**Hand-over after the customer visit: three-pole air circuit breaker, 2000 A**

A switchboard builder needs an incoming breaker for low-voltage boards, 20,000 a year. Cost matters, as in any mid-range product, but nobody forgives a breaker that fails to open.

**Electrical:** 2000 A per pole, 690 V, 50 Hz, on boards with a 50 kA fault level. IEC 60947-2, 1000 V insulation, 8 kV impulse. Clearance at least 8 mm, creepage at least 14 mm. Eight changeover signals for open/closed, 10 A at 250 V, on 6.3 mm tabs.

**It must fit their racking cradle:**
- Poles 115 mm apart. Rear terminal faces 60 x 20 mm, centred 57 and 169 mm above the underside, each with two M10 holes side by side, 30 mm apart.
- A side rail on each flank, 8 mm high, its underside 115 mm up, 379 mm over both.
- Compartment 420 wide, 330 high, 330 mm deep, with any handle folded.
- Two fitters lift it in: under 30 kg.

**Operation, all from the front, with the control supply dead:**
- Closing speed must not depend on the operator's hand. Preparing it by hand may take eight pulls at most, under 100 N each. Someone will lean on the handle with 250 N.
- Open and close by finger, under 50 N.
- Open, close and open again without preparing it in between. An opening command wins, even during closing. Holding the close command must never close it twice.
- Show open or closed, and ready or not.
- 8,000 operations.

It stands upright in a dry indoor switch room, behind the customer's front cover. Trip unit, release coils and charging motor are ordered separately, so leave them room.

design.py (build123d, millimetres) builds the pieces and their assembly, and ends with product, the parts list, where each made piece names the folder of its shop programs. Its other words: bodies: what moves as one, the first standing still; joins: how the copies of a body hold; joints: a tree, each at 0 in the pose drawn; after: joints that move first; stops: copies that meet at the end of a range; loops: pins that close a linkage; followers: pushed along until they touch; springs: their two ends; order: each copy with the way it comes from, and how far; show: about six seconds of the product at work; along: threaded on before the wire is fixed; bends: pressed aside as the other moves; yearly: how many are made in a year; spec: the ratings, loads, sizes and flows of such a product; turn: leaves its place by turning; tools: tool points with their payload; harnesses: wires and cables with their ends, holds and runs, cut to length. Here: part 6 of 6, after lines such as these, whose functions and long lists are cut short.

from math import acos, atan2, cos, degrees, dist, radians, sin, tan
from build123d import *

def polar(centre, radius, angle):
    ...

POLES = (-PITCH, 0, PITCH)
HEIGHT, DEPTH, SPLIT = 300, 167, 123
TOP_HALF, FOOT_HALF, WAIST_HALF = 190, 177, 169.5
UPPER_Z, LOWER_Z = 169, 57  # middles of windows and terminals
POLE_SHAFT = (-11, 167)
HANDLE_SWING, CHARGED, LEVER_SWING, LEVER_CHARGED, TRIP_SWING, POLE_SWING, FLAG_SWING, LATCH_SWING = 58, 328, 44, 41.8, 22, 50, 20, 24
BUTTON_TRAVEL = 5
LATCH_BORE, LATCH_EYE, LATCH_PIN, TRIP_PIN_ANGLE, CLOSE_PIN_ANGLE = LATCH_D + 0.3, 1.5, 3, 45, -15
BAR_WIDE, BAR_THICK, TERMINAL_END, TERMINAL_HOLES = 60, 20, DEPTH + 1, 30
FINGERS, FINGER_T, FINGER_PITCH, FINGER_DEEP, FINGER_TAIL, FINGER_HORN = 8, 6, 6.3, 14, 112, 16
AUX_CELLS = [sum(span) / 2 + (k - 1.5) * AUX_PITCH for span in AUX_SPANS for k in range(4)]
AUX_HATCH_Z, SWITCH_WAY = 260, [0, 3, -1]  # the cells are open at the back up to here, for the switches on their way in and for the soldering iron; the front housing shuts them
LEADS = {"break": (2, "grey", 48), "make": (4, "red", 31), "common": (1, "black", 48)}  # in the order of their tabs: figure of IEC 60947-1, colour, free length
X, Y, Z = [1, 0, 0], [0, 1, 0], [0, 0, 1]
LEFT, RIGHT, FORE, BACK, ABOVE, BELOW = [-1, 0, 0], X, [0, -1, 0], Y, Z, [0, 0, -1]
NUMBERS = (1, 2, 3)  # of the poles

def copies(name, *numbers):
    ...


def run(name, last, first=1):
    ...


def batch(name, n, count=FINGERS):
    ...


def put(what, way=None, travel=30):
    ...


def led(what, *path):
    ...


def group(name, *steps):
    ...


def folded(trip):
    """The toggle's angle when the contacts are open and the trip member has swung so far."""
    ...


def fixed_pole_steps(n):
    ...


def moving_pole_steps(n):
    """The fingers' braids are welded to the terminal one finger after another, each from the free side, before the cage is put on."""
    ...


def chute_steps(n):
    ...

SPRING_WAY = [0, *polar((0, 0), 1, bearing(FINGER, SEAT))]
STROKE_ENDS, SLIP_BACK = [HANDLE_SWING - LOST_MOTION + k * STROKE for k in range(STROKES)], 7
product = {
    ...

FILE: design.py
    "joins": [
        *[[copy, "Front housing-1", "press"] for copy in run("Insert M8", 2) + run("Insert M5", 4) + run("Insert M4", 4) + run("Chute nut", 3) + run("Chute nut", 9, 7)],
        *[[copy, "Rear housing-1", "press"] for copy in run("Through insert", 9) + run("Chute nut", 6, 4)],
        *[[f"{hand} bearing liner-{k}", f"Bearing bracket-{k}", "press"] for k in (1, 2) for hand in ("Left", "Right")],
        *[[f"{end} holder-{n}", f"{end} terminal-{n}", "overmould"] for end in ("Upper", "Lower") for n in NUMBERS],
        *[[f"Fixed contact-{n}", f"Upper terminal-{n}", "solder"] for n in NUMBERS],  # these and the tips are silver brazed by local heat
        *[[f"Contact tip-{k}", f"Contact finger-{k}", "solder"] for k in range(1, 3 * FINGERS + 1)],
        *[[f"Arcing {tip}-{n}", f"{seat}-{n}", "solder"] for tip, seat in (("tip", "Arcing finger"), ("contact", "Arc horn")) for n in NUMBERS],
        *[[f"{pin}-{n}", f"{seat}-{n}", "press"] for n in NUMBERS for pin, seat in (
            ("Cage pin", "Lower terminal"), ("Finger pin", "Contact cage"), ("Link dowel", "Contact cage"), ("Needle bearing cup", "Track roller"))],
        *[[copy, "Right side plate-1", "stake"] for copy in ["Low bar-1", "Spacer bar-1", "Anchor bar-1", "Stub spindle-2", "Pivot stud-2", "Handle stop-1"]],
        *[[copy, "Left side plate-1", "stake"] for copy in ["Stub spindle-1", "Pivot stud-1", "Closing stud-1"]],
        ["Post-1", "Top plate-1", "stake"],
        *[[copy, "Front housing-1", "glue"] for copy in run("Opening buffer", 6)],
        *[[copy, "Right side plate-1", "press"] for copy in ["Main bush-2", "Long peg-1", "Long peg-2"]],
        *[[pin, f"{seat}-{k}", "press"] for k in (1, 2) for pin, seat in (
            ("Drive pin-1", "Drive lever"), ("Lever finger-1", "Drive lever"), (f"Roller stud-{k}", "Drive lever"), ("Roller stud-3", "Upper link"), ("Roller stud-4", "Opening pawl"),
            ("Pawl pin-1", "Opening pawl"), (f"Buffer pin-{k}", "Drive lever"))],
        *[[pin, seat, "press"] for pin, seat in (
            ("Main bush-1", "Left side plate-1"), ("Seat pin-1", "Spring bracket-1"), ("Cam pin-1", "Cam-1"), ("Pawl stud-1", "Handle arm-1"), ("Long peg-3", "Handle arm-1"),
            ("Long peg-4", "Closing pawl-1"), ("Toggle spindle-1", "Trip member-1"), *[(pin, "Opening latch-1") for pin in run("Lever pin", 3)], ("Anti-pump pin-1", "On button-1"), ("Lever pin-4", "Closing latch-1"),
            ("Short peg-1", "End lever-2"), ("Short peg-2", "Flag crank-1"), ("Short peg-3", "Flag crank-2"), ("Auxiliary pin-1", "Auxiliary crank-1"), ("Auxiliary shaft-1", "Auxiliary crank-1"))],
        *[[copy, f"{hand} auxiliary case-1", "stake"] for k, hand in enumerate(("Left", "Right"), 1) for copy in batch("Auxiliary tab", k, 12)],
        *[[copy, "Pole shaft-1", "weld"] for copy in run("Pole crank", 3) + run("Flag crank", 2)],  # MIG, in a jig
    ],
    "order": [
        group("handle", put("Handle arm-1"), put("Long peg-3", RIGHT), put("Drive pawl-1", RIGHT), put("Pawl stud-1", RIGHT), put("Pawl spring-1", RIGHT), put("Ratchet-1", RIGHT),
              put("Handle grip-1", RIGHT), put(run("Grip screw", 2), LEFT), put("Main shaft-1", RIGHT, 140), put("Handle sleeve-1", LEFT, 120)),
        group("welded shaft", put("Pole shaft-1"), put("Pole crank-2", LEFT, 170), put("Flag crank-1", LEFT, 130), put("Flag crank-2", RIGHT, 140), put("Pole crank-1", LEFT, 50),
              put("Pole crank-3", RIGHT, 60), put("Short peg-2", RIGHT, 15), put("Short peg-3", LEFT, 15)),
        *[group(f"bearing {k}", put(f"Bearing bracket-{k}"), put(f"Left bearing liner-{k}", LEFT), put(f"Right bearing liner-{k}", RIGHT)) for k in (1, 2)],
        group("toggle", put("Trip member-1"), put("Toggle spindle-1", LEFT), put("Upper link-2", RIGHT), put("Roller stud-3", RIGHT), put("Roller-1", LEFT), put("Upper link-1", LEFT),
              put(run("Spindle clip", 2), FORE), put(run("Lower link", 2), ABOVE), put("Knee pin-1", LEFT), put("Toggle clip-1", ABOVE), put("Drive pin-1", ABOVE), put(run("Reset spring", 2), FORE)),
        *[group(f"roller {k}", put(f"Track roller-{k}"), put([f"Needle bearing cup-{k}", f"Needle bearing needles-{k}"], LEFT)) for k in (1, 2, 3)],
        *[group(f"lever {k}", put(f"Drive lever-{k}"), put(f"Buffer pin-{k}", way), put(f"@roller {k}", way), put(f"Roller stud-{k}", way)) for k, way in ((1, LEFT), (2, RIGHT))],
        group("opening pawl", put("Opening pawl-2"), put(["Roller stud-4", "Pawl pin-1"], RIGHT), put("@roller 3", LEFT), put("Opening pawl-1", LEFT)),
        group("opening latch", put("Opening latch-1"), put("Trip lever-1", LEFT), put("Cradle lever-1", LEFT), put("Trip lever-2", RIGHT, 40), put(run("Lever pin", 3), [0, 1, 1])),
        group("sprung off", put("Off button-1"), put("Button spring-1", BACK, 60)),
        group("buttons", put("On button-1"), put("Anti-pump spring-1", BACK, 60), put("Anti-pump link-1", BACK, 60), put("Anti-pump pin-1", LEFT), put("Button spring-2", BACK, 60),
              put("Close lever-1", BACK), put("Closing latch-1", LEFT, 100), put("Lever pin-4", [0, *polar((0, 0), 1, CLOSE_PIN_ANGLE)]), put("Button rod-1", LEFT, 100), put("@sprung off", LEFT, 60)),
        group("left cam", put("Cam-1"), put("Cam pin-1", LEFT)),
        group("deck", put("Top plate-1"), put("Post-1", ABOVE), put("Post cap-1", ABOVE), put("Post screw-1", ABOVE)),
        group("left side", put("Left side plate-1"), put(["Stub spindle-1", "Pivot stud-1", "Closing stud-1"], RIGHT), put(["Rivet washer-1", "Main bush-1"], LEFT),
              group("closing pawl", put("Closing pawl-1"), put("Long peg-4", RIGHT)), put("Contact flag-1", RIGHT), put("@closing pawl", RIGHT, 40), put(run("Stud clip", 2), BACK, 12)),
        group("cartridge", put("Spring guide-1"), *[put(copy, [-v for v in SPRING_WAY], 80) for copy in ("Inner spring-1", "Closing spring-1", "Spring cap-1")]),

        group("mechanism", put("Right side plate-1"), put(["Low bar-1", "Spacer bar-1", "Anchor bar-1", "Stub spindle-2", "Pivot stud-2", "Long peg-1"], LEFT),
              put(["Rivet washer-2", "Main bush-2", "Long peg-2", "Handle stop-1"], RIGHT), put("Spring bracket-1", BACK), put("Foot strap-2", FORE), put(run("Bracket screw", 4, 3), FORE),
              put(run("Bracket nut", 4, 3), BACK), put("@handle", RIGHT, 110), put("Handle spring-1", BACK, 60),
              put("Charge flag-1", LEFT, 110), put("Stud clip-3", BACK, 12), put("Flag cam-1", LEFT, 110), put("Holding ratchet-1", LEFT, 110), put("Holding pawl-1", LEFT, 110),
              put("Shaft clip-2", FORE), put("Holding spring-1", FORE), put("Cam washer-1", LEFT, 100), put("Cam-2", LEFT, 100), put("Cam sleeve-2", LEFT, 100),
              put("@lever 2", LEFT, 100), put("Closing buffer-2", LEFT, 100), put("@cartridge", BELOW, 60), put("Seat pin-1", LEFT, 55), put("Lever finger-1", LEFT, 100), put("Closing buffer-1", LEFT, 60),
              put("@toggle", LEFT, 90), put("Cam sleeve-1", LEFT, 60), put("@lever 1", LEFT, 50), put("@left cam", LEFT, 40), put("Shaft clip-1", BELOW, 80), put("Stop sleeve-1", LEFT),
              put("@welded shaft", BACK, 40), put("Shaft keeper-2", ABOVE, 60), put("Wide washer-2", RIGHT), put("Keeper washer-2", RIGHT), put("Keeper screw-2", RIGHT), put("Crank pin-1", LEFT, 50),
              put(run("Toggle clip", 3, 2), BACK, 20), put(run("Opening spring", 2), ABOVE, 8),
              put(["Interlock lever-1", "Ready lever-1"], ABOVE, 80), put("@opening pawl", ABOVE, 90),
              put("Pawl spindle-1", LEFT, 100), put(run("Spindle clip", 6, 3), ABOVE, 60), put("Interlock spring-1", BELOW, 5), put("Pawl spring-2", LEFT, 6),
              *[led(name, [-4.3, 0, 0], [0, 0, 60]) for name in ("@buttons", "@opening latch")], put("Relatch spring-2", FORE), put("Latch spring-1", BELOW, 4), put("@deck", LEFT, 8),
              led("@left side", [-36, 0, 0], [0, -130, 0]), {**put("Shaft keeper-1", BACK, 40), "turn": {"at": [0, *POLE_SHAFT], "axis": X, "angle": -90}},
              put("Wide washer-1", LEFT), put("Keeper washer-1", LEFT), put("Keeper screw-1", LEFT), put("Relatch spring-1", BELOW, 5),
              put(["Bar washer-1", "Bar washer-2", "Anchor washer-1"], LEFT), put(["Bar nut-1", "Bar nut-2", "Anchor nut-1"], LEFT),
              put("Foot strap-1", FORE), put(run("Bracket screw", 2), FORE), put(run("Bracket nut", 2), BACK),
              put("@bearing 1", LEFT, 40), put("@bearing 2", RIGHT, 50), *[put(f"End {copy}", RIGHT) for copy in ("lever-1", "spacer-1", "lever-2", "washer-1", "screw-1")]),
        group("front half", put("Front housing-1"), put(run("Insert M8", 2), FORE, 80), put(run("Chute nut", 9, 7) + run("Opening buffer", 6), BACK, 100),
              put(run("Tie nut", 4) + run("Insert M5", 4) + run("Insert M4", 4) + run("Chute nut", 3) + run("Nut washer", 2), FORE, 40), put(run("Housing nut", 2), FORE, 40),
              put(["Left catch-1", "Right catch-1"], FORE, 50), put(run("Catch plate", 2), FORE), put(run("Catch screw", 4), FORE),
              put("@mechanism", FORE, 70), put(run("Wide washer", 6, 3), BACK, 110), put(run("Bearing screw", 4), BACK, 120),
              *[step for name in ("Foot washer", "Foot screw") for step in (put(copies(name, 1, 3), FORE, 130), led(copies(name, 2, 4), [0, -12.5, 0], [0, 0, 100]))],
              led("Earth screw-1", [-21, 0, 0], [0, 0, -40]), *[put(f"Earth {name}-{k}", RIGHT) for k in (1, 2) for name in ("washer", "nut")],
              *[step for n in NUMBERS for step in moving_pole_steps(n)]),
        put("Rear housing-1"), put(run("Through insert", 9) + run("Chute nut", 6, 4), BACK),
        *[step for n in NUMBERS for step in fixed_pole_steps(n)],
        put("@front half", FORE, 130), put(run("Bolt sleeve", 2), BACK, 140), put(run("Bolt washer", 8), BACK), put(run("Housing bolt", 2) + run("Long bolt", 6), BACK, 150),
        *[step for n in NUMBERS for step in chute_steps(n)],
        *[group(f"wired {tab}", put(tab)) for tab in run("Auxiliary tab", len(AUX_CELLS) * len(LEADS))],
        *[group(f"switches {k}", put(f"{hand} auxiliary case-1"), put([f"@wired {tab}" for tab in batch("Auxiliary tab", k, 12)], BELOW, 65),
                put(batch("Switch body", k, 4) + batch("Switch plunger", k, 4), SWITCH_WAY, 60))
          for k, hand in enumerate(("Left", "Right"), 1)],
        group("auxiliary drive", put("Auxiliary pin-1"), put("Auxiliary link-1", RIGHT), put("Auxiliary crank-1", RIGHT)),
        group("auxiliary block", put("@switches 1"), put(run("Switch rod", 2), RIGHT, 55), put("@switches 2", RIGHT, 55),
              put("Auxiliary plate-1", BELOW), put(run("Flange screw", 2), RIGHT), put("Auxiliary shaft-1", LEFT, 110), put("@auxiliary drive", RIGHT), put("Cover screw-1", FORE)),
        put("@auxiliary block", ABOVE, 100), put(run("Auxiliary screw", 2), FORE, 70), put("Short peg-1", RIGHT),
    ],
    "show": [
        *[step for end in STROKE_ENDS for step in ({"move": {"handle": HANDLE_SWING, "cam": end}, "seconds": 0.3},
                                                   {"move": {"handle": 0, "cam": CHARGED if end == STROKE_ENDS[-1] else end - SLIP_BACK}, "seconds": 0.18})],
        {"move": {"off": BUTTON_TRAVEL}, "seconds": 0.2}, {"move": {"trip": TRIP_SWING, "toggle": folded(TRIP_SWING)}, "seconds": 0.6},
        *[{"move": {"trip": trip, "toggle": folded(trip)}, "seconds": 0.12, "steady": True} for trip in (16, 10, 5, 0)], {"move": {"off": 0}, "seconds": 0.2},
        {"move": {"on": BUTTON_TRAVEL}, "seconds": 0.3},
        *[{"move": {"cam": cam, "trip": 0, "toggle": toggle}, "seconds": 0.15, "steady": True} for cam, toggle in ((331, folded(0)), (336, 34), (338, 20), (340, 14), (350, 0), (360, 0))],
        {"move": {"on": 0}, "seconds": 0.2},
        {"move": {"off": BUTTON_TRAVEL}, "seconds": 0.2}, {"move": {"trip": 9, "toggle": 0}, "seconds": 0.15}, {"move": {"trip": TRIP_SWING, "toggle": folded(TRIP_SWING)}, "seconds": 0.3},
    ],
    "spec": {
        "size": [2 * TOP_HALF, 292, HEIGHT],
        "grams": 22000,
        "volts": 690, "amps": 2000, "hz": 50, "bil_kv": 8, "watts_lost": 250, "cooling": "AN", "ip": "IP00",
        "ka": 55,
        "mates": [*[[f"{end} terminal-{n}", "M10", [c + TERMINAL_HOLES / 2, TERMINAL_END, z], BACK] for end, z in (("Upper", UPPER_Z), ("Lower", LOWER_Z)) for n, c in zip(NUMBERS, POLES)],
                  *[[copy, "M6"] for copy in run("Chute nut", 6)], ["Left catch-1", "cradle slide"], ["Right catch-1", "cradle slide"]],
        "swap": {"pull": FORE, "grip": "Front housing-1", "release": "off", "live": False, "tools": True},
        "work": [{"drive": "off", "by": "finger", "out": "opening latch", "travel": LATCH_SWING}, {"drive": "on", "by": "finger", "out": "closing latch", "travel": LATCH_SWING}],
        "loads": [{"joint": "handle", "newtons": 250}],
    },
}
